Hi, a rental firm wants a collaborative palletizing robot arm that it can send out to packers for their busy season. It takes taped cardboard cartons off the end of a conveyor and stacks them on two pallets, one on each side, with people close by and no fence. The customer's safety scanner and outside stop button plug in. Cartons weigh up to 30 kg, measure 400 x 300 to 600 x 400 mm and at least 200 mm high, and come six a minute. Pallets are 1,200 mm square and 150 mm high, stacked to 1.3 m off the floor. Cartons should land within 10 mm of their place. Some renters will bolt on their own gripper and pick at an angle, so the tool end has to be an ISO 9409-1-50-4-M6 face.

Units get hard use. They're craned on and off trucks, leaned on, hit by pallets (allow a 2 kN push) and left in dusty halls with the odd splash, so IP54. It has to travel as one unit, 700 kg at most and no wider than 2.4 m once loose bits are off, and stand with its pallets in a bay 4 m wide. Sites have a 230 V, 16 A socket, so 3 kW, and air at 6 bar. If the power goes, the arm stays up and the carton stays on. One technician should be able to swap a bad joint on site in two hours.

We'll build 300 a year, and I want the build cost under €20,000. We're a machine builder with our own machining and fabrication. Don't plan on tooling that needs many thousands of parts to pay off, and remember that we only have four fitters.

The designer's answer:

**Where the shoulder has to be**

I start at the worst carton. A 400 x 300 mm one in the outer corner of a pallet that stands against a 760 mm wide plinth has its centre 400 mm along and 1,430 mm out, so 1,485 mm from the base axis. The lowest layer's top is at 350 mm, the highest at 1,300 mm.

The tool hangs 323 mm below the wrist's level axis: 114 mm to the flange face, a 165 mm rod and a 44 mm pad. That leaves at least 260 mm under the first two wrist housings, so they clear a neighbouring carton. The wrist axis therefore works between 673 and 1,623 mm up. The middle is 1,148 mm, and I put the shoulder at 1,208.

The last axis lies 135 mm beyond the first wrist axis and 169 mm to one side of the base axis, which leaves 1,340 mm for the two links to cover level. With the 535 mm drop they must span √(1,340² + 535²) = 1,443 mm. Links of 785 and 685 mm give 1,470. An arm standing straight on the plinth would have its shoulder near 360 mm, and would need 1,840 mm for the top layer.

So the arm stands high, and the space under it takes the controls, which also makes it one unit. It can't stand on the cabinet's 2 mm sheet. A 160 mm square column with 10 mm walls goes up through the cabinet and carries it alone. At the shoulder's peak torque its top tilts 0.2 mrad, or 0.3 mm at the pad. The roof clears the mounting plate by 1.5 mm all round, with foam closing the gap.

A four-axis arm would stack cartons for less, but couldn't pick at an angle, so there are six axes. The forearm runs 171 mm inward of the upper arm. Their 110 and 90 mm tubes pass with 71 mm between them, and the elbow folds to 160°.

**Six joints from three sizes**

Over the outer row I estimate 780 N m at the shoulder, 370 at the elbow and 70 at the first wrist. Each joint is a frameless motor, a 160:1 strain-wave gear and a crossed roller bearing round the gear's cup. I buy gears as component sets and build the bearing in myself, which keeps the large housing to 178 mm and saves the price of housed units.

| Joint | Rated / peak, N m | Speed | Brake at the output |
|---|---|---|---|
| Base | 819 / 1,147 | 120°/s | 3 x 160 = 480 N m |
| Shoulder | 819 / 1,147 | 120°/s | 8 x 160 = 1,280 N m |
| Elbow | 468 / 841 | 120°/s | 4.5 x 160 = 720 N m |
| Three wrists | 96 / 229 | 180°/s | 1.5 x 160 = 240 N m |

The elbow's size would fail at the shoulder, 468 against 780. The large size everywhere fails too: three 16 kg wrist joints at about 1.5 m put 700 N m on the shoulder before it lifts anything. The output bearings are rated for 3,370, 1,470 and 380 N m of tilting moment, against about 850, 300 and 160.

The base's brake holds no weight, so it gets weaker springs and doesn't jerk the carton off when it bites. There are no torque sensors. One reader per joint sees a code ring on the rotor and one on the output, and their difference shows contact. That serves the cost aim, but it is coarse, so the plug-in scanner does the guarding.

**Housings, links and the joints between them**

A large housing cut from solid starts as 229 x 194 x 178 mm, 21 kg of aluminium for a joint that weighs 16 kg complete. Pressure die casting won't pay at 300 to 900 a year. I have them gravity cast in A356 on sand cores, with 4 to 6 mm walls, and machine the seats. Caps are milled from 6061, with grooves for cooling. A boss inside each joint's cap squeezes a 5 mm heat pad to 4 mm over the drive board's transistors.

The links are 6061 tube with 4 mm walls, sawn, then bonded and pinned onto turned collars. At 835 N m the upper tube sees 25 MPa, so stiffness sets the wall.

Every link enters the next by a spigot with 20 radial screws, M6 on the larger sizes and M4 at the wrists. Bending loads them most: at the shoulder's peak torque the worst M6 takes 4 x 1,147 / (20 x 0.16) = 1,430 N, near the 1.6 kN or so that I expect its friction to hold. At a wrist's peak eight M4 would take 4 x 229 / (8 x 0.082) = 1,400 N at worst, twice the 0.7 kN or so that an M4 holds by friction. With twenty it is 4 x 229 / (20 x 0.082) = 560 N. Two axes that peak at once can put 1.4 times the moment on a spigot, and at 2,030 or 790 N the screws would slip. So the controller must keep such peaks apart, or the screws must grow. Both sizes are to be tested. A rubber band covers them. To free a joint, the technician rolls the band back and takes out one ring of screws at each end.

**Holding cardboard**

The pad is 390 x 260 mm, so the smallest carton covers it. It has 54 foam cups of 32 mm, each with a check valve, and an ejector inside. Lifting is allowed from 24 kPa: 54 x 804 mm² x 0.024 N/mm² = 1,040 N, against an estimated 644 N in the fastest swing. Porous board wants twice the load, so the controller slows heavy swings until they need 1,040 / 2 = 520 N. The cabinet's air valve stays as it is without current, and the ejector's valve then feeds the nozzles, so a stop doesn't drop the carton.

**Cabinet, plinth and pallets**

The plinth is 150 x 100 x 8 mm box section under a 15 mm deck, heavy on purpose. Base and cabinet weigh about 500 kg, which resists tipping over the long edge with 500 x 9.81 x 0.38 = 1,860 N m, against 1,147 at most from the shoulder. Four M16 holes in the deck take lifting eyes.

A welded wing on each side stops the pallet, and a screwed-on guide carries a second stop further out. With 2 kN on that outer stop and the guide's leg loose, the guide sees about 27 MPa and the wing's root 15. With the leg anchored, both see less.

The shell is 2 mm sheet, cut, bent and welded, with a door and two removable covers beside the column. It needs no tooling of its own.

**Wiring and building it**

A 3 kW supply feeds the arm at 48 V. One 9 mm harness runs from board to board through hollow shafts as far as a 25 A fuse in the elbow, and a 6 mm one beyond. A 6 mm air tube runs beside it. The harness unplugs at every joint. The air tube parts at the base, shoulder, elbow and tool flange, so a new wrist joint means threading the tube again from elbow to tool, but never the whole arm. The stop button, outside stop and scanner open a two-channel relay, which cuts power to motors and brakes after 0.6 s, once the arm has ramped down.

The fitters build each motor, brake and cable tube on the bench, slide it into its housing from the output end, and add gear, board and cap. Plinth, column and wired backplate come first, then the shell is lowered over them. The arm goes on from the foot outward, and the pad last.

**Check against the brief**

- 30 kg: not shown yet. Over the pallets I estimate 780 of 819 N m at the shoulder, too close for an estimate, so the arm's masses must be added up before release. Stretched out level it takes 835, 2% over rated, so the arm may pass through that pose but not wait there. A 30 kg carton turned on its side puts about 160 N m on a wrist rated 96, for a moment only, and the wrists' M4 screws are to be tested at that load.
- Cartons, pallets, 1.3 m stack: met, if each layer starts with its outer row. The worst corner needs 1,443 of 1,470 mm.
- Six a minute: to be tested. A 90° swing takes 0.75 s at full speed, plus the ramps, and longer with a heavy carton, which swings slower to stay on the pad. Lifting at full load, reach and speed needs (780 + 370) x 2.09 = 2.4 kW at the joints, about 3.2 kW with losses, so the controller slows such lifts.
- Within 10 mm: to be tested. The tubes and column give about 5 mm at full stretch, before gears and bearings.
- ISO flange: met, with four M6 and a 6 mm pin on a 50 mm circle round a 31.5 mm recess. Sockets for scanner and outside stop are there too.
- No fence: missed, and the guarding is to be tested, with the scanner. Without power, a trapped person must push the arm aside against the base's brake, 480 N m / 1.6 m = 300 N plus gear friction. That is a lot, so a button with its own battery must open this brake alone, which drops nothing. Still to be worked out are a place for it within reach of both pallets, and its line to the brake, past a drive board that keeps brakes shut while the motors are dead.
- Craning: to be tested. Each eye takes 150 kg if the load is shared evenly, but 300 if only two pull, so the slings hang straight down from a spreader frame, which comes with the unit. The eyes are M16, good for 500 kg each at 45°, where M12 ones hold only 240.
- 2 kN push: met in the tubes only. On a guide with a loose leg, the three M6 screws would slip in their holes, and 2 kN x 1.45 m = 2.9 kN m would turn the station on the floor. So an M12 floor anchor for each leg comes with the unit. It takes two thirds of the push and leaves the wing 2,000 x 0.27 / 0.82 = 660 N, which the screws hold by friction. To be tested.
- IP54: missed as drawn. Gaskets, bands and foam are there, but the column covers, the shell's foot and the cable box behind the arm's foot have no seal, and the IEC C20 inlet isn't splash-proof. They need foam tape and an IP54 inlet; then to be tested.
- One unit under 700 kg: met as drawn, 600 kg, which leaves 100 for battery, air tank and spreader frame.
- Truck, 2.4 m: met, 1,880 mm with the guides off. Bay, 4 m: met, 3,542 mm with them on.
- 230 V, 3 kW: the arm's supply is 3 kW. The draw at the wall, with losses and the 24 V side, is to be measured against 16 A. At 90% efficiency it would be (3,000 + 240) / 0.9 = 3,600 W, so the controller holds the arm to 2,400 W. That draws (2,400 + 240) / 0.9 = 2,930 W, and slows the hardest lifts by a quarter.
- 6 bar air: missed as drawn. At 180 L/min, some 4.4 m of 6 mm tube with a 4 mm bore loses over 1 bar, and the ejector wants 5. Either the tube must be wider or the ejector smaller, and the tank below must allow for the loss.
- Power loss: met for the arm, missed for the carton. The brakes hold 1,280 against 835 N m at the shoulder, 720 against about 370 at the elbow and 240 against 160 at a wrist. The carton stays on while there is air; how long it holds without is to be tested. Cardboard leaks, a power cut stops the compressor too, and the ejector takes 180 L/min at 5 bar. So a battery must keep arm, scanner and relay going until the carton is set down, within 10 s, on air from a tank behind the plinth with a non-return valve; falling from 6 to 5 bar, it must hold 180 x 10 / 60 = 30 L. If the scanner halts the arm, the carton drops once the tank is empty, so the lamps must warn people off. Still to be worked out are the battery's size, place and charging, how it takes over before the relay drops out, and how the tank is carried. All this is to be tested.
- Joint swap in two hours: to be tested. Forty screws on any joint is the price of slim links.
- €20,000: not costed, which must be done before release. Component gears, three joint sizes, castings, plain tube and no torque sensors serve it.
- Tooling and fitters: no part needs pressure-die tooling, and bench-built joints let the four work side by side. Each has 75 units a year to build; whether the hours suffice isn't shown, so the first unit must be timed.

**Open points**

The model that follows doesn't have these yet.

- Release waits for: brake button, battery, air tank, lifting eyes, spreader frame, floor anchors, the missing seals, an IP54 inlet, a wider air tube or smaller ejector, the sum of the arm's masses and the costing.

design.py (build123d, millimetres) builds the pieces and their assembly, and ends with product, the parts list, where each made piece names the folder of its shop programs. Its other words: bodies: what moves as one, the first standing still; joins: how the copies of a body hold; joints: a tree, each at 0 in the pose drawn; stops: copies that meet at the end of a range; couples: gears, screws, belts and cables; cables: drawn only; order: each copy with the way it comes from, and how far; show: about six seconds of the product at work; yearly: how many are made in a year; spec: the ratings, loads, sizes and flows of such a product; drives: what moves each axis; tools: tool points with their payload. Part 1 of 4:

FILE: design.py
"""Six-axis collaborative palletizing arm, 30 kg, on its control cabinet and plinth."""

from collections import defaultdict
from functools import cache
from math import cos, radians, sin, sqrt, tan
from types import SimpleNamespace

from build123d import *


# ---------------------------------------------------------------- metric screws
PITCH = {3: 0.5, 4: 0.7, 5: 0.8, 6: 1, 8: 1.25, 10: 1.5, 12: 1.75, 16: 2}
TAP_DRILL = {3: 2.5, 4: 3.3, 5: 4.2, 6: 5, 8: 6.8, 10: 8.5, 12: 10.2, 16: 14}
CLEARANCE = {3: 3.4, 4: 4.5, 5: 5.5, 6: 6.6, 8: 9, 10: 11, 12: 13.5}
HEAD = {3: 5.5, 4: 7, 5: 8.5, 6: 10, 8: 13, 10: 16, 12: 18}
COUNTERBORE = {3: 6, 4: 8, 5: 10, 6: 11, 12: 20}
CLINCH = {3: (4.2, 6.3, 1.5), 4: (5.4, 7.9, 2)}  # self-clinching nuts: shank, body and its height
WASHER = (13, 24, 2.5)  # ISO 7089 M12
SUNK = 0.4  # a countersunk head lies this far under a round face
LEAD_IN = 0.5
EDGE_BREAK = 0.3  # of cut edges that a hand meets, which are drawn square
PLAY = 0.04  # of turned pilots and bonded seats, on the diameter
SLIP = 0.1  # of what slides into a housing
TIGHT = 0.04  # of press fits
RING_FIT = 0.01  # of a ball bearing's ring on its seat
GEAR_PLAY = 0.02  # of a gear's pilot in its motor casing

# ---------------------------------------------------------------- the arm
UPPER_ARM, FOREARM = 785, 685  # between the axes
BASE_TURN, SHOULDER_LEAN, ELBOW_BEND = -10, 41.5, 91.5
GAP = 1  # between a housing's nose and the link that it turns
GASKET, GASKET_SQUEEZED = 1, 0.85
BAND, BAND_STRETCH = 1, 0.25
ELBOW_LIP = 3.5  # the elbow band's lip closes the medium housing's nose
CAP_SPIGOT, CAP_SCREW_ANGLE, CAP_PANEL = 3, 38, 0.6
CAST_R = 3  # inside corners of castings
RING_WEB, RING_WEB_R = 3, 6  # a web on either side blends the large housing's nose ring into its branch's wall
RETAINER, SPRING_ROOM = 2, 1.5
READER_STANDOFF, BOARD_STANDOFF, BOARD = 10, 6, 1.6
CODE_HUB, CODE_SEAT_L, TUBE_OVER_BRAKE, TUBE_BEARING_W = 4, 5.5, 13.5, 4
HEAT_PAD, HEAT_PAD_SQUEEZED = 5, 4  # between a drive board and the boss in its cap; 12 to 28% over the stack's tolerance
REST_X, REST_W, REST_WALL, REST_FOOT, REST_SCREW_ANGLE = (-57, -31), 68, 5, 6, 15  # props a large board under its heat pad
AIR_TUBE, AIR_OVER_BOARD, UNION = 6, 7, (10, 26)
BOARD_SLOT, BOARD_SLOT_ANGLE = 7, -28  # lets a drive board slip off the air tube


def joint_size(**sizes):
    """One size of joint. z runs along its axis from the nose to the cap; the branch points to +x, the bulge to -x.
    Screws are thread, length and count; pilot and recess are a diameter and a length; cross is the output bearing's bore, diameter and width;
    key is a width and a length; nest is how far the rear bearing lies inside the end turns."""
    s = SimpleNamespace(**sizes)
    s.bulge_full = s.bulge_from + s.bulge / 2
    s.opening = s.d - 2 * s.rim
    s.band_d, s.band_seat = s.branch_d - 2 * BAND, s.spigot_h - 1
    s.throat_d = s.spigot_d - 8
    s.seat_z = s.gear_to + s.casing_flange
    s.ring_z = s.seat_z + s.ring
    s.bore_d = s.casing_d + 2
    s.seal_z = s.gear_to + s.pilot[1]
    s.teeth_z = s.seal_z - s.teeth
    s.wave_from, s.wave_to = s.teeth_z + 1, s.seal_z - 1
    s.key_z = (s.wave_from + s.wave_to) / 2
    s.cross_z = s.nut_h
    s.cross_end = s.cross_z + s.cross[2]
    s.nut_end = s.cross_end + s.nut_h
    s.floor_z = s.teeth_z - s.floor
    s.clamp_end = s.cup_z + s.clamp_h
    s.front_bearing_z = s.seal_z + s.seal + 3
    s.web_z = s.front_bearing_z + s.bearing_w
    s.stator_z = s.web_z + s.stator_gap
    s.stack_z = s.stator_z + s.end_turn
    s.stack_end = s.stack_z + s.stack
    s.casing_end = s.stack_end + s.end_turn + 4
    s.shield_z = s.casing_end - 2.5
    s.rear_bearing_z = s.shield_z - s.nest
    s.brake_z = s.rear_bearing_z + s.bearing_w + SPRING_ROOM + 2.5
    s.brake_end = s.brake_z + s.brake_h
    s.shaft_end = s.brake_end + CODE_SEAT_L
    s.tube_from, s.tube_end = s.cup_z + 1, s.brake_end + TUBE_OVER_BRAKE
    s.reader_z = s.brake_end + READER_STANDOFF
    s.board_z = s.reader_z + BOARD + BOARD_STANDOFF
    s.board_top = s.board_z + BOARD
    s.boss_z = s.board_top + HEAT_PAD_SQUEEZED - s.length - GASKET_SQUEEZED  # from the cap's underside
    s.rotor_seat, s.wave_seat, s.brake_seat, s.code_seat = s.shaft_d + 3, s.shaft_d - 2, s.shaft_d - 1, s.shaft_d - 3
    s.shield_pcd = (s.casing_d + s.stator_d) / 2
    s.lead_z = s.stack_end + s.lead / 2 + 0.2
    return s


# Drive boards: width, reach of the oval into the bulge, the flats toward bulge and branch, cable hole, standoff circle and power pins;
# the harness, its height over the board, and its and the air tube's places in the cable tube; the patch over the transistors (x, length, width);
# the plugs (x, y, length, width, height, and the way that the cable leaves). All but the header stand on top, under the cap
LARGE_BOARD = SimpleNamespace(name="Large", d=120, bulge=24, heel=-67, flat=44, hole=40, pcd=72, pin=3.2,
                              harness=9, level=9, lanes=(2.5, -5.1), patch=(-44, 16, 68),
                              bus_in=(0, 46, 16, 22, 14, -90), bus_out=(25, 22, 16, 22, 14, 0), motor=(-62, 0, 10, 32, 14, 180),
                              brake=(-64, -22, 6, 8, 8, 180), header=(4, -27, 8, 4, BOARD_STANDOFF, 0), tool=None)
SMALL_BOARD = SimpleNamespace(name="Small", d=76, bulge=14, heel=-38, flat=29, hole=26, pcd=50, pin=2,
                              harness=6, level=6.5, lanes=(3.05, -3.05), patch=(-26, 10, 29),
                              bus_in=(0, 30, 10, 13, 10, -90), bus_out=(14.5, 14.5, 10, 13, 10, 0), motor=(-35, 0, 6, 20, 10, 180),
                              brake=(-35.5, -15, 5, 7, 7, 180), header=(1, -18, 8, 4, BOARD_STANDOFF, 0), tool=(-12.5, 32, 5, 9, 7, -90))

# Each gear is a cup-type strain-wave component set with the mounting sizes of the CSG-2A series, and each output bearing a crossed roller ring
# of the RB or RA series round its cup; lead is the motor's, with its thermistor's pair
LARGE = joint_size(
    name="Large", d=178, wall=6, length=194, bulge=28, bulge_from=22, rim=12, rim_h=14,
    branch_d=174, branch_z=92, branch_x=112, spigot_d=160, spigot_h=20, radial=(6, 16, 20),
    cap_h=16, cap_r=6, cap_pocket=6, cap_screw=(4, 20), fins=8, fin_pitch=9, fin_x=47, groove=(4, 6), panel_rim=17,
    gear=45, spline_d=155, gear_to=54, gear_pcd=140, gear_screw=(8, 30, 16), pilot=(124, 4), cord=2, key=(3, 10),
    cup_d=115, cup_z=4, teeth=19, boss_d=72, boss_bore=36, clamp_h=14, recess=(112, 13), out_pcd=54, out_screw=(12, 25, 8),
    cross_name="RB 13015", cross=(130, 160, 15), nut_w=7, nut_h=5, fine=1, floor=4, seat_d=170, casing_pcd=156, casing_screw=(6, 20, 16),
    casing_d=144, casing_flange=17, ring=12, shield=6, shield_screw=(4, 14), stator_d=124, stator_bore=84, stator_gap=1.5, stack=34, end_turn=6, nest=5.5,
    shaft_d=45, shaft_bore=33, bearing="6909", bearing_d=68, bearing_w=12, shoulder_d=63, seal=7, retainer_pcd=77,
    brake_d=100, brake_h=22, brake_pcd=88, brake_screw=(4, 25), code_d=60,
    tube_d=30, tube_bore=27, tube_bearing="6706", tube_seat=37, tube_seal=4, board=LARGE_BOARD, lead=7)
MEDIUM = joint_size(
    name="Medium", d=148, wall=5, length=186, bulge=24, bulge_from=18, rim=11, rim_h=14,
    branch_d=140, branch_z=76, branch_x=96, spigot_d=126, spigot_h=18, radial=(6, 16, 20),
    cap_h=14, cap_r=5, cap_pocket=5, cap_screw=(4, 20), fins=7, fin_pitch=9, fin_x=42, groove=(4, 5), panel_rim=15,
    gear=40, spline_d=135, gear_to=47, gear_pcd=120, gear_screw=(6, 25, 16), pilot=(110, 4), cord=1, key=(3, 10),
    cup_d=102, cup_z=3, teeth=17, boss_d=64, boss_bore=32, clamp_h=14, recess=(88, 11), out_pcd=50, out_screw=(10, 25, 8),
    cross_name="RB 11012", cross=(110, 135, 12), nut_w=6, nut_h=5, fine=1, floor=3, seat_d=142, casing_pcd=130, casing_screw=(5, 20, 16),
    casing_d=119, casing_flange=15, ring=11, shield=5, shield_screw=(4, 12), stator_d=102, stator_bore=70, stator_gap=1.5, stack=36, end_turn=6, nest=0,
    shaft_d=40, shaft_bore=28, bearing="6808", bearing_d=52, bearing_w=7, shoulder_d=50, seal=7, retainer_pcd=62,
    brake_d=84, brake_h=22, brake_pcd=72, brake_screw=(4, 25), code_d=60,
    tube_d=25, tube_bore=22, tube_bearing="6705", tube_seat=32, tube_seal=4, board=LARGE_BOARD, lead=5)
SMALL = joint_size(
    name="Small", d=96, wall=4, length=140, bulge=14, bulge_from=13, rim=8, rim_h=10,
    branch_d=92, branch_z=68, branch_x=66, spigot_d=82, spigot_h=14, radial=(4, 12, 20),
    cap_h=10, cap_r=4, cap_pocket=3.5, cap_screw=(3, 12), fins=5, fin_pitch=6, fin_x=24, groove=(3, 3.5), panel_rim=11,
    gear=25, spline_d=85, gear_to=29, gear_pcd=75, gear_screw=(4, 16, 16), pilot=(67, 3), cord=1, key=(2, 6),
    cup_d=63, cup_z=2, teeth=10, boss_d=40, boss_bore=20, clamp_h=8, recess=(56, 8), out_pcd=30, out_screw=(6, 16, 8),
    cross_name="RA 7008", cross=(70, 86, 8), nut_w=4.5, nut_h=3, fine=0.75, floor=3, seat_d=90, casing_pcd=82, casing_screw=(3, 12, 16),
    casing_d=74, casing_flange=10, ring=8, shield=4, shield_screw=(3, 10), stator_d=62, stator_bore=40, stator_gap=4.3, stack=24, end_turn=4, nest=0,
    shaft_d=30, shaft_bore=19, bearing="6806", bearing_d=42, bearing_w=7, shoulder_d=40, seal=5, retainer_pcd=50,
    brake_d=58, brake_h=14, brake_pcd=50, brake_screw=(3, 16), code_d=42,
    tube_d=17, tube_bore=15, tube_bearing="6703", tube_seat=23, tube_seal=3, board=SMALL_BOARD, lead=4)
CORNER = SimpleNamespace(**{**vars(MEDIUM), "branch_z": 94, "length": 190, "bulge_from": 19, "bulge_full": 33})  # the elbow's far half, which has no drive
CLOCK_PIN, CLOCK_PIN_L = 3, 10  # clocks each motor casing, output flange and spigot
CASING_PIN_ANGLE, CASING_PIN_IN, OUTPUT_PIN_IN = 95, 4, 2  # that pin's place and depth in a casing, and its depth in an output flange
CLIP_T, CLIP_B, CLIP_GROOVE = 1.5, 2.3, (0.5, 1.6)  # snap ring SW, without lugs: thickness and width; its groove's depth and width
CUP_ROOM, CLAMP_PILOT, CARRIER_LIP, SPANNER_HOLE = 1.5, 3, 3, 2
EDGE_BUSH, EDGE_BUSH_L = 1, 6  # lines the cup clamp's mouth, where the harness twists
KEY_Z, KEY_OUT, KEY_SLOT = 3.5, 3, 6  # that pin in a spigot, from the socket's mouth and proud, and the depth of its slot
GEAR_RATIO = 160  # the circular spline is held, so the cup turns against the rotor
FUSE_HOLDER, FUSE_X, FUSE_LIFT = (18, 54), 58, 16  # in the elbow corner

UPPER_TUBE, FORE_TUBE, TUBE_WALL = 110, 90, 4
BOND, BOND_GAP, LAND, LAND_PLAY = 45, 0.5, 8, 0.2  # lap and play of a collar in its tube, and of the land that centres it
LINK_PIN, LINK_PIN_L, LINK_PIN_Z = 5, 8, 33  # two at each end of a tube keep the axes parallel
SHOULDER_COLLAR = SimpleNamespace(joint=LARGE, tube=UPPER_TUBE, rim=8, rise=34)
ELBOW_COLLAR = SimpleNamespace(joint=MEDIUM, tube=UPPER_TUBE, rim=8, rise=28)
FOREARM_COLLAR = SimpleNamespace(joint=MEDIUM, tube=FORE_TUBE, rim=8, rise=28)
WRIST_COLLAR = SimpleNamespace(joint=SMALL, tube=FORE_TUBE, rim=20, rise=22)
UPPER_TUBE_LENGTH = UPPER_ARM - sum(c.joint.branch_x + GAP + c.rise for c in (SHOULDER_COLLAR, ELBOW_COLLAR))
FORE_TUBE_LENGTH = FOREARM - sum(c.joint.branch_x + GAP + c.rise for c in (FOREARM_COLLAR, WRIST_COLLAR))

FOOT_H, FOOT_SQUARE, FOOT_FLANGE, FOOT_BOLTS, FOOT_DRAFT = 100, 186, 30, 152, 1.5
FOOT_PAD, FOOT_PAD_H, FOOT_REAR_PAD, FOOT_REAR_PAD_H = 84, 52, 112, 68
FOOT_SPOT = 26  # spot faces of the bolts
FOOT_DOWELS = [(-52, -79), (52, 79)]
BOX_L, BOX_W, BOX_H, BOX_Z, BOX_LIP = 172, 120, 54, 12, 18
BOX_WINDOW, BOX_SCREWS, BOX_GLAND_X, BOX_GLAND = 25, 80, -215, 25

# ---------------------------------------------------------------- the tool
TOOL_STEPS = [(92, 18), (76, 31), (63, 45)]  # diameter, and where it ends
TOOL_PCD, TOOL_RECESS, TOOL_BORE = 50, 31.5, 20  # ISO 9409-1-50-4-M6
STEP_PCD, STEP_SCREWS = 69.5, 8  # screws in the middle step close the holes for a hose bracket
ROD_D, ROD_LENGTH, ROD_R = 32, 165, 4
ROD_HEAD_D, ROD_FOOT_D, ROD_FLANGE, ROD_PILOT, ROD_FOOT_PCD = 63, 84, 8, 4, 66
TOOL_PLUG, TOOL_PLUG_Y = (8, 30), 4.5  # parts the ejector's cable at the tool flange
PAD_L, PAD_W, PAD_R, PAD_LID, PAD_BODY, FOAM = 390, 260, 3, 6, 25, 12
PAD_RIM, PAD_RIB, PAD_FLOOR, PAD_CELL_R, PAD_NOTCH = 12, 4, 2.5, 8, (14, 6)
CUPS, CUP_PITCH, CUP_D = (9, 6), (42, 41), 32
VALVE_HOLE, VALVE_L, VALVE_HEAD, VALVE_BORE = 6, 6, (9, 3), 2.5  # a check valve behind each cup
PAD_SCREW = (4, 16)
EJECTOR, EJECTOR_NECK, EJECTOR_SCREWS, EJECTOR_GRIP, EXHAUST_X, EXHAUST_D = (116, 56, 16), (24, 5.5), (-25, 25), 9.5, 48, 14

# ---------------------------------------------------------------- plinth and pedestal
PLINTH_REAR, PLINTH_FRONT, PLINTH_W, DECK = -760, 840, 760, 15
BEAM_H, BEAM_W, BEAM_WALL, BEAM_R = 150, 100, 8, 12  # box section
DECK_Z = BEAM_H + DECK
CROSS_X = 200
WING_X, WING_END = -675, 940
GUIDE, GUIDE_WALL, GUIDE_R, GUIDE_X, GUIDE_FROM, GUIDE_END = 80, 6, 9, -675, 700, 1760
GUIDE_SCREWS = (740, 820, 900)
GUIDE_TOP = DECK_Z - BEAM_WALL
PALLET_STOP, PALLET_STOP_AT, PALLET_STOP_Z = (140, 60, 15), 1450, 88  # carries the wing's face on to the pallet's outer block
EYES_X, EYES_Y = (-560, 640), 255  # tapped for four M16 lifting eyes
DECK_BOLTS_X, DECK_BOLTS_Y = (780, 815), 240  # a pair on each side takes a scanner's bracket
LEG_PLATE, SHOE_L, SHOE_W = 6, 130, 90
COLUMN, COLUMN_WALL, COLUMN_BASE, COLUMN_BASE_T, COLUMN_BOLTS = 160, 10, 320, 15, 260
COLUMN_CAP, COLUMN_CAP_BOLTS = 180, 100
MOUNT, MOUNT_T, MOUNT_R, MOUNT_Z = 200, 25, 8, 1015
LEDGE, ROOF_SEAL, ROOF_SEAL_SQUEEZED = 12, 10, 6.5  # the mounting plate's ledge carries a foam seal under the roof

# ---------------------------------------------------------------- cabinet
SHEET, BEND_R = 2, 2
CAB_REAR, CAB_FRONT, CAB_W, CAB_TOP = -285, 835, 370, 1005
SLOPE_X, SLOPE, CAB_CHAMFER, CAB_FLANGE = 555, 42, 28, 24
SLOPE_LENGTH = (CAB_FRONT - SLOPE_X) / cos(radians(SLOPE))
COVER_X, COVER_W, COVER_SCREWS, SEAM, TAB_END = 15, 230, 96, 1.5, 225  # the covers beside the column, and the end of the flanges under the roof
REAR_SIDE_SCREWS, SIDE_SCREWS = (-185, -145), (195, 470, 750)
SEAM_POST = (34, 18)  # an angle behind each of the covers' seams
PANEL_W, PANEL_Z, PANEL_LAP = 276, (190, 735), 10  # the front's window, and the panel behind it
DOOR_X0, DOOR_X1, DOOR_Z0, DOOR_Z1, DOOR_SLOPE_X, DOOR_GAP = 240, 786, 200, 978, 549, 3
JAMB, JAMB_BACK, DOOR_SEAL = 12, 4, (9, 6)  # the jamb's lap, how far it lies behind the door, and the foam tape between them
HINGE_Z, HINGE_W, HINGE_H, HINGE_SCREWS, KNUCKLE_R, DOOR_SWING = (375, 805), 54, 50, (38, 30), 4, 90
STOP_REACH, STOP_ROOT, STOP_TAB, STOP_TAB_H = 196, (40, 170), 40, 14  # the door's stop, from the hinge pin
STOP_Z = DOOR_Z1 - JAMB - 3 - SHEET
LOCK_X, LOCK_Z = 736, (700, 270)
PANEL_THREAD, PANEL_HOLE = 22, 22.5
FASCIA_AT, FASCIA_L, FASCIA_W, FASCIA_T, FASCIA_R = 197, 250, 325, 3, 16  # along the slope
SCREEN_AT, SCREEN_L, SCREEN_W = 176, 166, 270
FASCIA_WINDOW = (SCREEN_L + 0.6, SCREEN_W + 0.6, 2)  # length, width and corner radius
SCREEN_CASE, SCREEN_STUDS, SCREEN_STUD_L = (180, 280, 36), (140, 296), 15
FASCIA_SEAL, FASCIA_SEAL_SQUEEZED = 3, 2
KEYS_AT, KEY_PITCH, KEYS, USB_Y = 291, 52, 5, 140
LAMP_X, LAMP_Y, LAMP_D, LAMP_H = 480, 130, 46, 50
BUTTON_Y, BUTTON_Z, ISOLATOR_Z, ISOLATOR = 102, 690, 595, 64
VENT_Z, VENT_W, VENT_H, FAN = 284, 148, 126, 104
AIR_Y, AIR_Z = -130, (420, 350)
MAINS_Y, MAINS_Z, EXHAUST_Z, FAN_DEPTH, EXHAUST_DEPTH = 115, 240, 880, 44, 24
SOCKETS, SOCKET_Z, SOCKET_PITCH = ("scanner", "outside stop", "conveyor", "pallet sensors", "network"), 330, 40  # above the mains inlet
# Inside the rear wall, away from the electrics (z, width, height, depth, and the knobs that stand out through it)
AIR_UNITS, AIR_UNIT_Y, DRAIN_Z = {"Air valve": (670, 80, 28, 40, ()), "Air regulator": (540, 110, 150, 56, (-25, 25))}, -30, 215
INLET, INLET_FLANGE, INLET_SCREWS = (32, 25, 60), 2.5, 42  # IEC 60320 C20, with its filter can
BACK_X0, BACK_X1, BACK_Y, BACK_TOP, BACK_FOOT, BACK_SCREWS = 210, 778, 150, 730, 40, (260, 495, 730)
STAY_X, STAY_LEG, STAY_SCREW = (160, 795), 26, 16  # ties the backplate's top to the far side
RAIL_X, RAIL_Z, RAIL_LENGTH, RAIL_SCREWS = 485, 510, 390, (-185, 0, 185)  # top-hat rail EN 60715, 35 x 7.5
LUG, STUD_L = 0.8, 8  # of the earth points
EAR = 8  # from a unit's side to its screw
# Units screwed to the backplate (x, z, width, height, depth) and clipped on the rail (x, width, height, depth)
UNITS = {"Earth bar": (270, 600, 50, 10, 12), "Arm supply": (385, 290, 278, 178, 64), "Controller": (652, 290, 170, 150, 56),
         "Brake chopper": (490, 670, 165, 60, 40), "Arm terminals": (680, 690, 64, 40, 40), "Precharge resistor": (560, 610, 50, 16, 16)}
MODULES = {"Breaker": (330, 36, 85, 70), "Control supply": (400, 63, 125, 113), "Safety relay": (462, 45, 100, 114), "Control fuses": (500, 18, 80, 60),
           "Arm breaker": (532, 36, 85, 70), "Contactor": (580, 45, 80, 90), "Precharge relay": (669, 18, 80, 70)}
CONTACTOR_PITCH = 55

UP = (Align.CENTER, Align.CENTER, Align.MIN)
DOWN = (Align.CENTER, Align.CENTER, Align.MAX)
FLIP = Rot(180, 0, 0)


# ================================================================ sketches and features that many pieces use
def chamfered(points):
    """An outline of (r, z) or (r, z, chamfer), with its chamfers worked in."""
    out = []
    for k, (r, z, *size) in enumerate(points):
        for other in (points[k - 1], points[(k + 1) % len(points)]) if size else ():
            step = (Vector(*other[:2]) - Vector(r, z)).normalized() * size[0]
            out.append((r + step.X, z + step.Y))
        out += [] if size else [(r, z)]
    return out


def outline(points):
    """A face with these corners, whichever way round they run."""
    turning = sum(a[0] * b[1] - b[0] * a[1] for a, b in zip(points, [*points[1:], points[0]]))
    return Sketch([Face(Wire.make_polygon(points if turning > 0 else points[::-1]))])


def half_section(points):
    """The sketch of a turned piece, to be revolved about Z."""
    return Plane.XZ * outline(chamfered(points))


def annulus(bore, d, z0, z1, *chamfer):
    return half_section([(bore / 2, z0, *chamfer), (d / 2, z0, *chamfer), (d / 2, z1, *chamfer), (bore / 2, z1, *chamfer)])


def oval(d, bulge, z=0):
    """The outline of a housing: a circle on the axis, drawn out toward -x."""
    with BuildSketch(Plane.XY.offset(z)) as shape:
        with Locations((-bulge / 2, 0)):
            SlotCenterToCenter(bulge, d)
    return shape.sketch


def bolt_circle(pcd, count, z, start=0):
    return [Rot(0, 0, start + 360 * k / count) * Pos(pcd / 2, 0, z) for k in range(count)]


def round_about(d, count, z):
    """Places on a cylinder that look outward, half a step off the axes."""
    return [at * Rot(0, 90, 0) for at in bolt_circle(d, count, z, 180 / count)]


def corners(length, width, z=0):
    return [Pos(i * length / 2, j * width / 2, z) for i, j in ((1, 1), (-1, 1), (-1, -1), (1, -1))]


def from_below(places):
    return [at * FLIP for at in places]


def drilled(places, d, depth, blind=False, **more):
    """A set of like holes. Each runs from its place along -z."""
    return SimpleNamespace(**{"places": places, "d": d, "depth": depth, "blind": blind, "tap": 0, "thread": 0, "counterbore": None, "countersink": 0,
                              "reamed": False, **more})


def tapped(places, m, thread, blind=True):
    return drilled(places, TAP_DRILL[m], thread + 2 * PITCH[m] * blind, blind, tap=m, thread=thread)


def clear(places, m, depth, counterbore=0, sunk=False):
    return drilled(places, CLEARANCE[m], depth, counterbore=(COUNTERBORE[m], counterbore) if counterbore else None,
                   countersink=(2.24 * m + 2 * SUNK) * sunk)


def clinched(places, m):
    """Holes in sheet for self-clinching nuts, which sit on the far side."""
    return drilled(places, CLINCH[m][0], SHEET, nut=m)


def hole_tools(*sets):
    """What drills, taps and countersinks take out."""
    tools = []
    for h in sets:
        r, wall = h.d / 2, []
        if h.tap:
            wall = [(h.tap / 2, 0.01), (h.tap / 2, -h.thread)] + [(r, -h.thread)] * h.blind
        elif h.counterbore:
            wall = [(h.counterbore[0] / 2, 0.01), (h.counterbore[0] / 2, -h.counterbore[1]), (r, -h.counterbore[1])]
        elif h.countersink:
            wall = [(h.countersink / 2 + 0.01, 0.01), (r, r - h.countersink / 2)]
        end = [(r, -h.depth), (0, -h.depth - r / tan(radians(70)))] if h.blind else [(r, -h.depth)] * (not h.tap) + [(0, -h.depth)]
        tool = Solid.revolve(half_section([(0, 0.01), *(wall or [(r, 0.01)]), *end]).face(), 360, Axis.Z)
        tools += [at * tool for at in h.places]
    return tools


def threads(*sets):
    """Tapped holes, as the product lists them."""
    return [{"male": False, "d": h.tap, "pitch": PITCH[h.tap], "from": point(at), "to": point(at, 0, 0, -h.thread)}
            for h in sets if h.tap for at in h.places]


def point(frame, x=0, y=0, z=0):
    return [round(v, 4) for v in (frame * Pos(x, y, z)).position]


def way(frame, x=0, y=0, z=1):
    return [round(v, 6) for v in (frame * Pos(x, y, z)).position - frame.position]


def edge_plane(a, b):
    """At a, on the edge a to b of a sheet that lies left of it: x outward, y up, z back along the edge."""
    along = (Vector(*b) - Vector(*a)).normalized()
    return Plane(origin=(*a, 0), x_dir=(along.Y, -along.X, 0), z_dir=-along)


def bend(a, b, angle):
    """The bend on that edge: up for a positive angle."""
    plane = edge_plane(a, b)
    strip = Face(Wire.make_polygon([(*a, 0), (*b, 0), (*b, SHEET), (*a, SHEET)]))
    centre = SHEET + BEND_R if angle > 0 else -BEND_R
    return Solid.revolve(strip, abs(angle), Axis((*a, centre), plane.z_dir * (1 if angle > 0 else -1)))


def leg_plane(a, b, angle):
    """The underside of the leg beyond that bend: x outward from the bend, y along the edge from a."""
    centre = SHEET + BEND_R if angle > 0 else -BEND_R
    return Plane(Location(edge_plane(a, b)) * Pos(0, centre) * Rot(0, 0, angle) * Pos(0, -centre) * Rot(-90, 0, 0))


def setback(angle):
    """From the outside corner of a bend to where it begins."""
    return (BEND_R + SHEET) * tan(radians(abs(angle) / 2))


def flange(a, b, angle, height):
    """A bend with a plain leg, so high outside."""
    leg = Solid.make_box(height - setback(angle), (Vector(*b) - Vector(*a)).length, SHEET, leg_plane(a, b, angle))
    return [bend(a, b, angle), leg]


# ================================================================ housings and caps
def on_branch(s):
    """The end face of a housing's branch, z outward."""
    return Pos(s.branch_x, 0, s.branch_z) * Rot(0, 90, 0)


def cap_screws(s, z):
    r, a = (s.d - s.rim) / 2, radians(CAP_SCREW_ANGLE)
    return [Pos(x, side * r * sin(a), z) for x in (r * cos(a), -s.bulge - r * cos(a)) for side in (1, -1)]


def radial_screws(s):
    """Round a socket whose end face is z = 0 and which lies below it. They draw it onto the spigot, and hold the axis's peak torque by friction."""
    return round_about(s.band_d, s.radial[2], -s.spigot_h / 2)


def socket_holes(s, frame):
    return clear([frame * at for at in radial_screws(s)], s.radial[0], (s.band_d - s.spigot_d) / 2 + 1, sunk=True)


def socket_cuts(s):
    """The bore that takes a spigot, with its lead-in and the slot for the spigot's pin, and the seat of the band outside it."""
    r = s.spigot_d / 2
    bore = half_section([(0, 0), (r + LEAD_IN, 0), (r, -LEAD_IN), (r, -s.spigot_h), (0, -s.spigot_h)])
    slot = Pos(r - 1, -(CLOCK_PIN + SLIP) / 2, -KEY_SLOT) * Solid.make_box((s.band_d - s.spigot_d) / 2 + 1.5, CLOCK_PIN + SLIP, KEY_SLOT)
    return [*[Solid.revolve(shape.face(), 360, Axis.Z) for shape in (bore, annulus(s.band_d, s.branch_d + 2, -s.band_seat, 0))], slot]


def spigot_key(s):
    """Where the pin stands on the spigot of an output flange or a collar; it fits the socket one way only, which is the axis's zero."""
    return Pos(s.spigot_d / 2, 0, -GAP - KEY_Z) * Rot(0, 90, 0)


@cache
def housing_skin(nose_d, d, bulge, bulge_from, bulge_full, length, branch_d, branch_z, branch_x, stock=0):
    """The outside of a housing: barrel, bulge and branch."""
    with BuildPart() as skin:
        extrude(oval(d, bulge, -stock), length + 2 * stock)
        wide = d / 2 + bulge + 1
        revolve(half_section([(0, -stock), (nose_d / 2, -stock), (nose_d / 2, bulge_from), (wide, bulge_full), (wide, length + stock),
                              (0, length + stock)]), Axis.Z, mode=Mode.INTERSECT)
        with BuildSketch(Plane.YZ):
            with Locations((0, branch_z)):
                Circle(branch_d / 2)
        extrude(amount=branch_x + stock)
        fillet([e for e in skin.edges() if e.geom_type not in (GeomType.LINE, GeomType.CIRCLE) and e.center().X > 0 and e.bounding_box().max.Z > branch_z - 1], CAST_R)
    return skin.part


def skin_of(s, stock=0):
    return housing_skin(s.branch_d if s is CORNER else s.d, s.d, s.bulge, s.bulge_from, s.bulge_full, s.length, s.branch_d,
                        s.branch_z, s.branch_x, stock)


def room_of(s):
    """The cored room inside a housing's walls, between the nose ring, the branch's throat and the rim"""
    with BuildPart() as room:
        floor = s.bulge_full + s.wall
        extrude(oval(s.d - 2 * s.wall, s.bulge, floor), s.length - s.rim_h - floor)
        fillet(room.edges().group_by(Axis.Z)[0] + room.edges().group_by(Axis.Z)[-1], CAST_R - 1)
        with BuildSketch(Plane.YZ):
            with Locations((0, s.branch_z)):
                Circle(s.branch_d / 2 - s.wall)
        extrude(amount=s.branch_x - s.spigot_h - s.wall)
        with BuildSketch(Plane.YZ):
            with Locations((0, s.branch_z)):
                Circle(s.throat_d / 2)
        extrude(amount=s.branch_x)
        if s is LARGE:
            web_y = sqrt((s.branch_d / 2 - s.wall) ** 2 - (s.branch_z - s.ring_z) ** 2) - RING_WEB
            with BuildSketch() as webs:
                Rectangle(s.d, s.d, align=(Align.MIN, Align.CENTER))
                Rectangle(s.d, 2 * web_y, align=(Align.MIN, Align.CENTER), mode=Mode.SUBTRACT)
                Circle(s.d / 2)
                fillet(webs.vertices().filter_by(lambda corner: 1 < corner.X < s.d / 2 - 1), RING_WEB_R)
            extrude(amount=s.ring_z, mode=Mode.SUBTRACT)
        if s is not CORNER:
            Cylinder(s.d / 2, s.ring_z, align=UP, mode=Mode.SUBTRACT)
            with BuildSketch(Plane.XY.offset(s.seat_z - 3)):  # a notch in the ring passes the motor's lead as the actuator goes in
                with Locations((1 - s.seat_d / 2, 0)):
                    RectangleRounded(20, s.lead + 5, 2, align=(Align.MIN, Align.CENTER))
            extrude(amount=s.ring + 3)
    return room.part


def casing_pin(s, z):
    return Rot(0, 0, CASING_PIN_ANGLE) * Pos(s.casing_pcd / 2, 0, z)


def casing_screws(s, z):
    return from_below(bolt_circle(s.casing_pcd, s.casing_screw[2], z, 180 / s.casing_screw[2]))


def gear_screws(s, z):
    return from_below(bolt_circle(s.gear_pcd, s.gear_screw[2], z))


def output_screws(s, z):
    return from_below(bolt_circle(s.out_pcd, s.out_screw[2], z, 180 / s.out_screw[2]))


def output_pin(s, z):
    return Pos(s.boss_d / 2 - CLOCK_PIN - 0.5, 0, z) * FLIP


def housing_holes(s):
    cap = tapped(cap_screws(s, s.length), s.cap_screw[0], s.rim_h - 3.5)
    cap.depth = cap.thread + 1.5 * PITCH[cap.tap]
    if s is CORNER:
        return cap, socket_holes(s, on_branch(s)), socket_holes(s, FLIP)
    casing = tapped(casing_screws(s, s.seat_z), s.casing_screw[0], s.ring, blind=False)
    return cap, socket_holes(s, on_branch(s)), casing, drilled([casing_pin(s, s.seat_z) * FLIP], CLOCK_PIN + 0.1, s.ring)


def make_housing(s):
    with BuildPart() as housing:
        add(skin_of(s))
        add(room_of(s), mode=Mode.SUBTRACT)
        extrude(oval(s.opening, s.bulge, s.length), -s.rim_h, mode=Mode.SUBTRACT)
        add([on_branch(s) * cut for cut in socket_cuts(s)], mode=Mode.SUBTRACT)
        if s is CORNER:
            add([FLIP * cut for cut in socket_cuts(s)], mode=Mode.SUBTRACT)
            Cylinder(s.throat_d / 2, s.bulge_full + s.wall, align=UP, mode=Mode.SUBTRACT)
        else:
            r = s.seat_d / 2  # seat of the bearing sleeve and the motor casing
            revolve(half_section([(0, 0), (r + LEAD_IN, 0), (r, LEAD_IN), (r, s.seat_z), (s.bore_d / 2, s.seat_z), (s.bore_d / 2, s.ring_z),
                                  (0, s.ring_z)]), Axis.Z, mode=Mode.SUBTRACT)
        add(hole_tools(*housing_holes(s)), mode=Mode.SUBTRACT)
    return housing.part


def cap_grooves(s):
    return [s.fin_x - k * s.fin_pitch for k in range(s.fins)]


def cap_holes(s):
    m = s.cap_screw[0]
    return [clear(cap_screws(s, s.cap_h), m, s.cap_h, counterbore=m + 0.5)]


def cap_panel(s):
    """The shallow panel in the smooth half of a cap."""
    with BuildSketch() as panel:
        with Locations((-s.bulge, 0)):
            Circle(s.d / 2 - s.panel_rim)
        split(bisect_by=Plane.YZ.offset(cap_grooves(s)[-1] - s.fin_pitch), keep=Keep.BOTTOM)
        fillet(panel.vertices().group_by(Axis.X)[-1], 8)
    return panel.sketch


def heat_patch(b):
    return Pos(b.patch[0], 0) * RectangleRounded(*b.patch[1:], 3, mode=Mode.PRIVATE)


def make_cap(s):
    boss, panel = Pos(0, 0, s.boss_z) * heat_patch(s.board), Pos(0, 0, s.cap_h) * cap_panel(s)
    with BuildPart() as cap:
        extrude(oval(s.d, s.bulge), s.cap_h)
        fillet(cap.edges().group_by(Axis.Z)[-1], s.cap_r)
        extrude(oval(s.opening - 0.3, s.bulge), -CAP_SPIGOT)
        extrude(oval(s.opening - 5, s.bulge, -CAP_SPIGOT), CAP_SPIGOT + s.cap_pocket, mode=Mode.SUBTRACT)
        extrude(boss, s.cap_pocket - s.boss_z)  # leads the transistors' heat to the fins
        extrude(panel, CAP_PANEL, dir=(0, 0, -1), mode=Mode.SUBTRACT)
        with Locations(*[(x, 0, s.cap_h) for x in cap_grooves(s)]):
            Box(s.groove[0], s.d + 2, s.groove[1], align=DOWN, mode=Mode.SUBTRACT)
        add(hole_tools(*cap_holes(s)), mode=Mode.SUBTRACT)
    return cap.part


def make_cap_gasket(s):
    with BuildPart() as gasket:
        extrude(oval(s.d - 0.6, s.bulge), GASKET)
        extrude(oval(s.opening + 0.2, s.bulge), GASKET, mode=Mode.SUBTRACT)
        add(hole_tools(clear(cap_screws(s, GASKET), s.cap_screw[0], GASKET)), mode=Mode.SUBTRACT)
    return gasket.part


def band_profile(s, lip=0):
    bore, r, top = s.band_d / 2 - BAND_STRETCH, s.branch_d / 2, GAP - 0.3
    return [(bore, -s.band_seat), (r, -s.band_seat), *[(r, top - 2), (r + lip, top - 2)] * bool(lip), (r + lip, top), (bore, top)]


def make_band(s, lip=0):
    """Covers the radial screws and narrows the joint's gap. It grips only lightly: its shoulder and the next link shut it in."""
    with BuildPart() as band:
        revolve(half_section(band_profile(s, lip)), Axis.Z)
    return band.part


# ================================================================ the actuator in each housing
def o_ring_room(s):
    """Width and depth of the step that takes the O-ring round the gear's pilot."""
    return 1.35 * s.cord, 0.8 * s.cord


def casing_profile(s):
    """The recess at the front centres the gear on the rotor's bearings."""
    bearing, stator, body, rim, pilot = s.bearing_d / 2, s.stator_d / 2, s.casing_d / 2, (s.seat_d - SLIP) / 2, s.pilot[0] / 2
    wide, deep = o_ring_room(s)
    return [(pilot + wide, s.gear_to), (rim, s.gear_to, LEAD_IN), (rim, s.seat_z, LEAD_IN), (body, s.seat_z), (body, s.casing_end, LEAD_IN),
            (stator, s.casing_end, LEAD_IN), (stator, s.stack_z), (stator - 2, s.stack_z), (stator - 2, s.web_z), (bearing, s.web_z, LEAD_IN),
            (bearing, s.front_bearing_z), (s.shoulder_d / 2, s.front_bearing_z), (s.shoulder_d / 2, s.seal_z + s.seal),
            (bearing, s.seal_z + s.seal), (bearing, s.seal_z, LEAD_IN), (pilot, s.seal_z), (pilot, s.gear_to + deep, 0.3),
            (pilot + wide, s.gear_to + deep)]


def casing_holes(s):
    (m, length), (gear_m, gear_length, _), own = s.shield_screw, s.gear_screw, s.casing_screw[0]
    return [clear(casing_screws(s, s.gear_to), own, s.casing_flange, counterbore=own + 0.5),
            tapped(gear_screws(s, s.gear_to), gear_m, gear_length - (s.gear_to - s.floor_z) + 1.6 * PITCH[gear_m]),
            tapped(bolt_circle(s.shield_pcd, 4, s.casing_end, 45), m, length - s.shield + 1.5),
            tapped(bolt_circle(s.retainer_pcd, 3, s.web_z), 3, 5.5),
            drilled([casing_pin(s, s.seat_z)], CLOCK_PIN, CASING_PIN_IN + 1, True, reamed=True),
            drilled([Pos(-s.casing_d / 2, 0, s.lead_z) * Rot(0, -90, 0)], s.lead + 2, (s.casing_d - s.stator_d) / 2 + 1)]


def make_motor_casing(s):
    with BuildPart() as casing:
        revolve(half_section(casing_profile(s)), Axis.Z)
        add(hole_tools(*casing_holes(s)), mode=Mode.SUBTRACT)
    return casing.part


def make_retainer(s):
    with BuildPart() as retainer:
        with BuildSketch():
            Circle(s.retainer_pcd / 2 + 3.7)
            Circle(s.shoulder_d / 2, mode=Mode.SUBTRACT)
            with PolarLocations(s.retainer_pcd / 2, 3):
                Circle(CLEARANCE[3] / 2, mode=Mode.SUBTRACT)
        extrude(amount=RETAINER)
    return retainer.part


def shield_profile(s):
    pilot, hub, floor = (s.stator_d - PLAY) / 2, s.brake_d / 2 + 1, s.rear_bearing_z + s.bearing_w + SPRING_ROOM
    bore, boss, top = s.bearing_d / 2 + RING_FIT, s.bearing_d / 2 + 6, s.casing_end + s.shield
    return [(bore, s.rear_bearing_z, LEAD_IN), *[(boss, s.rear_bearing_z, LEAD_IN), (boss, s.shield_z)] * bool(s.nest), (pilot, s.shield_z, LEAD_IN),
            (pilot, s.casing_end), (s.casing_d / 2, s.casing_end, LEAD_IN), (s.casing_d / 2, top, LEAD_IN),
            (hub, top), (hub, s.brake_z, LEAD_IN), (s.shaft_d / 2 + 2, s.brake_z, LEAD_IN), (s.shaft_d / 2 + 2, floor), (bore, floor)]


def brake_grip(s):
    """The length of a brake's screw that lies in the brake."""
    return s.brake_screw[1] - 2 * s.brake_screw[0]


def shield_holes(s):
    return [clear(bolt_circle(s.shield_pcd, 4, s.casing_end + s.shield, 45), s.shield_screw[0], s.shield + 0.1),
            tapped(bolt_circle(s.brake_pcd, 3, s.brake_z, 60), s.brake_screw[0], s.brake_z - s.shield_z, blind=False)]


def make_end_shield(s):
    with BuildPart() as shield:
        revolve(half_section(shield_profile(s)), Axis.Z)
        add(hole_tools(*shield_holes(s)), mode=Mode.SUBTRACT)
    return shield.part


def shaft_seats(s):
    """From the front: diameter, from, to."""
    ends = [s.wave_from, s.wave_to, s.web_z, s.stack_z, s.rear_bearing_z, s.brake_z + 1, s.brake_end, s.shaft_end]
    sizes = [s.wave_seat + TIGHT, s.shaft_d + RING_FIT, s.shaft_d + 7, s.rotor_seat - PLAY, s.shaft_d + RING_FIT, s.brake_seat + TIGHT, s.code_seat - PLAY]
    return list(zip(sizes, ends, ends[1:]))


def shaft_profile(s, stock=0):
    """stock: left on the seats for grinding. The bore is opened at the front for the cable tube's seal, and at the rear for its bearing."""
    seats, side = shaft_seats(s), []
    for k, (d, z0, z1) in enumerate(seats):
        r = d / 2 + stock * (k != 2)
        side += [(r, z0, 0.3) if k <= 2 else (r, z0), (r, z1, 0.3) if k >= 2 and k != 4 else (r, z1)]
    seat, bore, front, rear = (s.tube_seat - RING_FIT) / 2, s.shaft_bore / 2, s.wave_from + s.tube_seal, s.shaft_end - TUBE_BEARING_W
    return [(seat, s.wave_from, 0.3), *side, (seat - stock, s.shaft_end, 0.3), (seat - stock, rear), (bore, rear), (bore, front), (seat, front)]


def circlip_groove(s):
    """Diameter, from, to. The circlip takes the wave generator's thrust into the front bearing."""
    return s.shaft_d - 2 * CLIP_GROOVE[0], s.front_bearing_z - CLIP_GROOVE[1], s.front_bearing_z


def keyway(s):
    """The floor of the keyway for the wave generator, DIN 6885; z outward."""
    return Pos(s.wave_seat / 2 - 0.6 * s.key[0], 0, s.key_z) * Rot(0, 90, 0)


def make_rotor_shaft(s):
    d, z0, z1 = circlip_groove(s)
    with BuildPart() as shaft:
        revolve(half_section(shaft_profile(s)), Axis.Z)
        revolve(annulus(d, s.shaft_d + 1, z0, z1), Axis.Z, mode=Mode.SUBTRACT)
        with BuildSketch(keyway(s)):
            SlotOverall(s.key[1], s.key[0])
        extrude(amount=s.key[0], mode=Mode.SUBTRACT)
    return shaft.part


def fine_thread(s, male, d, z0, z1):
    """From its open end z0 to z1, as the product lists it."""
    return {"male": male, "d": d, "pitch": s.fine, "from": [0, 0, z0], "to": [0, 0, z1]}


def nut_threads(s):
    """On the output flange, and in the bearing nut."""
    d = s.cross[0] - 1
    return fine_thread(s, True, d, s.nut_end, s.cross_end - s.fine), fine_thread(s, False, d, s.cross_end, s.nut_end)


def sleeve_steps(s):
    """Where the bearing sleeve's seat ends, the carrier's thread begins, the sleeve ends, and the carrier's rim begins."""
    pilot = s.cross_end + 2 * s.fine
    return pilot, pilot + 3 * s.fine, s.floor_z - 1.5 * s.fine, s.floor_z + 1.5 * s.fine


def sleeve_threads(s):
    """On the gear carrier, and in the bearing sleeve."""
    d, (seat_end, start, end, rim) = s.cross[1] + round(2 * s.fine - 0.1), sleeve_steps(s)
    return fine_thread(s, True, d, start, rim - 1.5 * s.fine), fine_thread(s, False, d, end, seat_end + 1.5 * s.fine)


def carrier_profile(s):
    """Centred on the circular spline and screwed down with it; its front is the shoulder of the output bearing's outer ring."""
    (_, start, _, rim_z), thread = sleeve_steps(s), sleeve_threads(s)[0]["d"] / 2
    pilot, rim, lip, end = (s.cross[1] - PLAY) / 2, (s.seat_d - SLIP) / 2, (s.spline_d + PLAY) / 2, s.teeth_z + CARRIER_LIP
    bore, room = s.cup_d / 2 + CUP_ROOM, (s.gear_pcd + HEAD[s.gear_screw[0]]) / 2 + 0.5
    return [(room, s.cross_end), (pilot, s.cross_end, 0.3), (pilot, start), (thread, start + thread - pilot), (thread, rim_z), (rim, rim_z, 0.3),
            (rim, end, LEAD_IN), (lip, end, LEAD_IN), (lip, s.teeth_z), (bore, s.teeth_z, 0.3), (bore, s.floor_z, 0.3), (room, s.floor_z)]


def carrier_holes(s):
    return [clear(gear_screws(s, s.floor_z), s.gear_screw[0], s.floor)]


def make_gear_carrier(s):
    with BuildPart() as carrier:
        revolve(half_section(carrier_profile(s)), Axis.Z)
        add(hole_tools(*carrier_holes(s)), mode=Mode.SUBTRACT)
    return carrier.part


def cross_shoulder(s):
    """How high a shoulder stands on either ring of the output bearing."""
    return round((s.cross[1] - s.cross[0]) / 8)


def sleeve_profile(s):
    """Holds the output bearing's outer ring, and screws onto the carrier until its lip clamps the ring."""
    (seat_end, _, end, _), thread = sleeve_steps(s), sleeve_threads(s)[1]["d"] / 2
    seat, rim, lip = s.cross[1] / 2, (s.seat_d - SLIP) / 2, s.cross[1] / 2 - cross_shoulder(s)
    return [(lip, 0, 0.3), (rim, 0, 0.3), (rim, end, 0.3), (thread, end, 0.3), (thread, seat_end), (seat, seat_end, 0.3), (seat, s.cross_z), (lip, s.cross_z)]

def spanner_holes(places):
    return [drilled(places, SPANNER_HOLE, SPANNER_HOLE, True)]


def sleeve_holes(s):
    """For a pin spanner that passes over the output flange."""
    return spanner_holes(from_below(bolt_circle(s.seat_d - 2 * SPANNER_HOLE - 0.2, 4, 0, 45)))


def make_bearing_sleeve(s):
    with BuildPart() as sleeve:
        revolve(half_section(sleeve_profile(s)), Axis.Z)
        add(hole_tools(*sleeve_holes(s)), mode=Mode.SUBTRACT)
    return sleeve.part


def nut_profile(s):
    bore = nut_threads(s)[1]["d"] / 2
    return [(bore, s.cross_end, 0.3), (bore + s.nut_w, s.cross_end, 0.3), (bore + s.nut_w, s.nut_end, 0.3), (bore, s.nut_end, 0.3)]


def nut_holes(s):
    return [drilled(bolt_circle(nut_threads(s)[1]["d"] + s.nut_w, 4, s.nut_end), SPANNER_HOLE, s.nut_h)]


def make_bearing_nut(s):
    """Clamps the output bearing's inner ring on the output flange."""
    with BuildPart() as nut:
        revolve(half_section(nut_profile(s)), Axis.Z)
        add(hole_tools(*nut_holes(s)), mode=Mode.SUBTRACT)
    return nut.part


def clamp_profile(s):
    pilot, seat, front = (s.boss_bore - GEAR_PLAY) / 2, (s.tube_d + PLAY) / 2, -GAP - CLAMP_PILOT
    return [(s.tube_bore / 2, front, LEAD_IN), (pilot, front, LEAD_IN), (pilot, s.cup_z), (s.boss_d / 2, s.cup_z, LEAD_IN),
            (s.boss_d / 2, s.clamp_end, LEAD_IN), (seat, s.clamp_end, LEAD_IN), (seat, s.tube_from), (s.tube_bore / 2, s.tube_from)]


def clamp_holes(s):
    return [tapped(output_screws(s, s.cup_z), s.out_screw[0], s.clamp_h, blind=False), drilled([output_pin(s, s.cup_z)], CLOCK_PIN, s.clamp_h, reamed=True)]


def make_cup_clamp(s):
    """The nut of the output screws, inside the cup. Its pilot centres the cup on the output flange, and the cable tube is bonded in it."""
    with BuildPart() as clamp:
        revolve(half_section(clamp_profile(s)), Axis.Z)
        add(hole_tools(*clamp_holes(s)), mode=Mode.SUBTRACT)
    return clamp.part


def flange_profile(s):
    """The spigot for the next link, a web for the cup, and a neck round the cup that carries the output bearing."""
    rim, front, recess, bore = (s.spigot_d - SLIP) / 2, -GAP - s.spigot_h, s.recess[0] / 2, s.boss_bore / 2
    seat, thread, step = (s.cross[0] + RING_FIT) / 2, nut_threads(s)[0]["d"] / 2, s.cross_end - 2.5 * s.fine
    shoulder, room, web = s.cross[0] / 2 + cross_shoulder(s), s.cup_d / 2 + CUP_ROOM, front + s.recess[1]
    return [(recess, front, LEAD_IN), (rim, front, LEAD_IN), (rim, -GAP, LEAD_IN), (shoulder, -GAP), (shoulder, s.cross_z), (seat, s.cross_z),
            (seat, step, 0.3), (thread, step), (thread, s.nut_end, 0.7 * s.fine), (room, s.nut_end, 0.3), (room, -GAP), (bore, -GAP, LEAD_IN),
            (bore, web, LEAD_IN), (recess, web)]


def flange_holes(s):
    web = s.spigot_h - s.recess[1]
    thread = s.radial[1] + SUNK - (s.band_d - s.spigot_d) / 2 + 2 * PITCH[s.radial[0]]
    return [clear(output_screws(s, -GAP - web), s.out_screw[0], web), drilled([output_pin(s, -GAP) * FLIP], CLOCK_PIN + 0.1, OUTPUT_PIN_IN + 1, True),
            tapped(round_about(s.spigot_d, s.radial[2], -GAP - s.spigot_h / 2), s.radial[0], thread),
            drilled([spigot_key(s)], CLOCK_PIN, CLOCK_PIN_L - KEY_OUT + 1, True, reamed=True)]


def make_output_flange(s):
    with BuildPart() as output:
        revolve(half_section(flange_profile(s)), Axis.Z)
        add(hole_tools(*flange_holes(s)), mode=Mode.SUBTRACT)
    return output.part


def cable_tube_profile(s, stock=0):
    """stock: left on the outside for grinding. The tube slides in its bearing, so that the balls carry no thrust."""
    r, bore = (s.tube_d - RING_FIT) / 2 + stock, s.tube_bore / 2
    return [(bore, s.tube_from, 0.3), (r, s.tube_from, 0.3 + stock), (r, s.tube_end, 0.3 + stock), (bore, s.tube_end, 0.3)]


def make_cable_tube(s):
    with BuildPart() as tube:
        revolve(half_section(cable_tube_profile(s)), Axis.Z)
    return tube.part


def board_holes(b, z=0):
    return bolt_circle(b.pcd, 3, z)


def on_board(plug, z=BOARD):
    """A plug's foot; its cable leaves along x."""
    return Pos(*plug[:2], z) * Rot(0, 0, plug[5])


def power_pins(b, plug):
    """The two of a bus plug or the three of the motor plug, in the plug's own frame."""
    return [(0, k * plug[3] / 4) for k in (1, 0, -1)] if plug is b.motor else [(-1.5, k * plug[3] / 4) for k in (1, -1)]


def make_drive_board(b):
    pins = [on_board(plug) * Pos(*xy) for plug in (b.bus_in, b.bus_out, b.motor) for xy in power_pins(b, plug)]
    with BuildPart() as board:
        extrude(oval(b.d, b.bulge), BOARD)
        split(bisect_by=Plane.YZ.offset(b.flat), keep=Keep.BOTTOM)
        split(bisect_by=Plane.YZ.offset(b.heel), keep=Keep.TOP)
        with BuildSketch():
            Rectangle(b.d, BOARD_SLOT, rotation=BOARD_SLOT_ANGLE, align=(Align.MIN, Align.CENTER))
        extrude(amount=BOARD, mode=Mode.SUBTRACT)
        add(hole_tools(drilled([Pos(0, 0, BOARD)], b.hole, BOARD), drilled(board_holes(b, BOARD), 3.2, BOARD),
                       drilled(pins, b.pin, BOARD)), mode=Mode.SUBTRACT)
    return board.part


REST_H = READER_STANDOFF + BOARD + BOARD_STANDOFF


def rest_screws(z):
    return [Rot(0, 0, 180 + side * REST_SCREW_ANGLE) * Pos(LARGE_BOARD.pcd / 2, 0, z) for side in (1, -1)]


def rest_holes():
    return [clear(rest_screws(REST_FOOT), 3, REST_FOOT)]


def make_board_rest():
    """Stands on the brake, and bears on a bare strip beside a large board's transistors, so that the heat pad lies between supports."""
    with BuildPart() as rest:
        with Locations((REST_X[0], 0)):
            Box(REST_X[1] - REST_X[0], REST_W, REST_FOOT, align=(Align.MIN, Align.CENTER, Align.MIN))
            Box(REST_WALL, REST_W, REST_H, align=(Align.MIN, Align.CENTER, Align.MIN))
        add(hole_tools(*rest_holes()), mode=Mode.SUBTRACT)
    return rest.part


# ---------------------------------------------------------------- bought for the actuator
def make_circular_spline(s):
    r, rim, pilot = s.cup_d / 2 + 0.1, s.spline_d / 2, (s.pilot[0] - GEAR_PLAY) / 2
    with BuildPart() as fixed:
        revolve(half_section([(r, s.teeth_z), (rim, s.teeth_z, 0.4), (rim, s.gear_to, 0.4), (pilot, s.gear_to), (pilot, s.seal_z - 0.2, 0.3),
                              (r, s.seal_z - 0.2)]), Axis.Z)
        add(hole_tools(clear(gear_screws(s, s.teeth_z), s.gear_screw[0], s.teeth)), mode=Mode.SUBTRACT)
    return fixed.part


def make_flexspline(s):
    """The cup, with its diaphragm and its boss."""
    r, boss, bore = s.cup_d / 2, s.boss_d / 2, s.boss_bore / 2
    with BuildPart() as cup:
        revolve(half_section([(bore, -GAP), (boss, -GAP), (boss, s.cup_z - 1), (r, s.cup_z - 1, LEAD_IN), (r, s.wave_to), (r - 1, s.wave_to, 0.3),
                              (r - 1, s.cup_z), (bore, s.cup_z, 0.3)]), Axis.Z)
        add(hole_tools(clear(output_screws(s, -GAP), s.out_screw[0], s.cup_z + GAP), drilled([output_pin(s, -GAP)], CLOCK_PIN + 0.1, s.cup_z + GAP)),
            mode=Mode.SUBTRACT)
    return cup.part


def make_wave_generator(s):
    with BuildPart() as cam:
        revolve(annulus(s.wave_seat, s.cup_d - 2.2, s.wave_from, s.wave_to, 0.4), Axis.Z)
        with Locations(keyway(s)):
            Box(s.teeth, s.key[0] + GEAR_PLAY, s.key[0] + 0.2, align=UP, mode=Mode.SUBTRACT)
    return cam.part


def make_edge_bush(s):
    r, bore = s.tube_bore / 2 + TIGHT, s.tube_bore / 2 - EDGE_BUSH
    with BuildPart() as bush:
        revolve(half_section([(bore, -EDGE_BUSH), (r + EDGE_BUSH, -EDGE_BUSH), (r + EDGE_BUSH, 0), (r, 0), (r, EDGE_BUSH_L, 0.3),
                              (bore, EDGE_BUSH_L, LEAD_IN)]), Axis.Z)
        fillet(bush.edges().filter_by(GeomType.CIRCLE).group_by(Axis.Z)[0].sort_by(SortBy.RADIUS)[0], 1.5 * EDGE_BUSH)
    return bush.part


def make_key(width, length):
    with BuildPart() as key:
        with BuildSketch():
            SlotOverall(length, width)
        extrude(amount=width)
    return key.part


def make_o_ring(s):
    with BuildPart() as ring:
        Torus((s.pilot[0] + s.cord) / 2, s.cord / 2)
    return ring.part


def make_stator(s):
    with BuildPart() as stator:
        revolve(annulus(s.stator_bore, s.stator_d - PLAY, s.stack_z, s.stack_end, 0.4), Axis.Z)
        revolve(annulus(s.stator_bore + 3, s.stator_d - 6, s.stator_z, s.stack_end + s.end_turn), Axis.Z)  # end turns
    return stator.part


def make_rotor(s):
    with BuildPart() as rotor:
        revolve(annulus(s.rotor_seat, s.stator_bore - 1.2, s.stack_z, s.stack_end, 0.4), Axis.Z)
    return rotor.part


def rotor_bearing(s):
    return s.shaft_d, s.bearing_d, s.bearing_w


def tube_bearing(s):
    return s.tube_d, s.tube_seat, TUBE_BEARING_W


def make_inner_ring(bore, d, w):
    land, groove = bore + 0.32 * (d - bore), 0.12 * (d - bore)
    with BuildPart() as ring:
        revolve(annulus(bore, land, 0, w, 0.2), Axis.Z)
        revolve(annulus(land - groove, land + 1, 0.3 * w, 0.7 * w), Axis.Z, mode=Mode.SUBTRACT)  # raceway
    return ring.part


def make_outer_ring(bore, d, w):
    """With its balls and seals."""
    land, groove = bore + 0.32 * (d - bore), 0.12 * (d - bore)
    with BuildPart() as ring:
        revolve(annulus(d - 0.3 * (d - bore), d, 0, w, 0.2), Axis.Z)
        revolve(annulus(land + 0.1, d - 1, 0.5, w - 0.5), Axis.Z)
        revolve(annulus(land - groove + 0.04, d - 1, 0.3 * w + 0.02, 0.7 * w - 0.02), Axis.Z)
    return ring.part


def make_circlip(s):
    """Narrower than the bearing's inner ring; spread over the shaft, it still passes the casing's shoulder."""
    r = circlip_groove(s)[0] / 2
    with BuildPart() as ring:
        with BuildSketch():
            Circle(r + CLIP_B)
            Circle(r, mode=Mode.SUBTRACT)
            Rectangle(2 * r, 3, align=(Align.MIN, Align.CENTER), mode=Mode.SUBTRACT)
        extrude(amount=-CLIP_T)
    return ring.part


def make_lip_seal(shaft, d, w):
    """Its lip is drawn into the shaft, and its rim into the bore."""
    r, big, wall = shaft / 2 - 0.2, d / 2 + 0.1, w / 5
    with BuildPart() as seal:
        revolve(half_section([(r, 0.5), (r + wall, 0.5), (r + wall, w - wall), (big - wall, w - wall), (big - wall, 0), (big, 0),
                              (big, w, 0.3), (r + 0.5, w), (r + 0.5, 1.5), (r, 1)]), Axis.Z)
    return seal.part


def make_wave_spring(s):
    """Drawn 0.15 into the bearing and the end shield."""
    r, strip, low, high = s.bearing_d / 2, 0.4, -0.15, SPRING_ROOM - 0.25
    crests = [(r * cos(radians(a)), (low, high)[k % 2]) for k, a in enumerate(range(0, 181, 45))]
    with BuildPart() as spring:
        extrude(Plane.XZ * outline([*crests, *[(x, z + strip) for x, z in crests[::-1]]]), r, both=True)
        revolve(annulus(s.bearing_d - 0.35 * (s.bearing_d - s.shaft_d), s.bearing_d - 0.8, -1, 3), Axis.Z, mode=Mode.INTERSECT)
    return spring.part


def brake_holes(s):
    m = s.brake_screw[0]
    return [clear(bolt_circle(s.brake_pcd, 3, s.brake_end, 60), m, s.brake_h, counterbore=s.brake_h - brake_grip(s)),
            tapped(board_holes(s.board, s.brake_end) + rest_screws(s.brake_end) * (s.board is LARGE_BOARD), 3, 7 if s.board is LARGE_BOARD else 6.5)]


def make_brake(s):
    """Magnet, armature and pressure plate, with the slot that the disc runs in."""
    with BuildPart() as brake:
        revolve(annulus(s.brake_seat + 8, s.brake_d, s.brake_z, s.brake_end), Axis.Z)
        revolve(annulus(s.brake_seat, s.brake_pcd - 7, s.brake_z + 2.9, s.brake_z + 6.1), Axis.Z, mode=Mode.SUBTRACT)
        add(hole_tools(*brake_holes(s)), mode=Mode.SUBTRACT)
    return brake.part
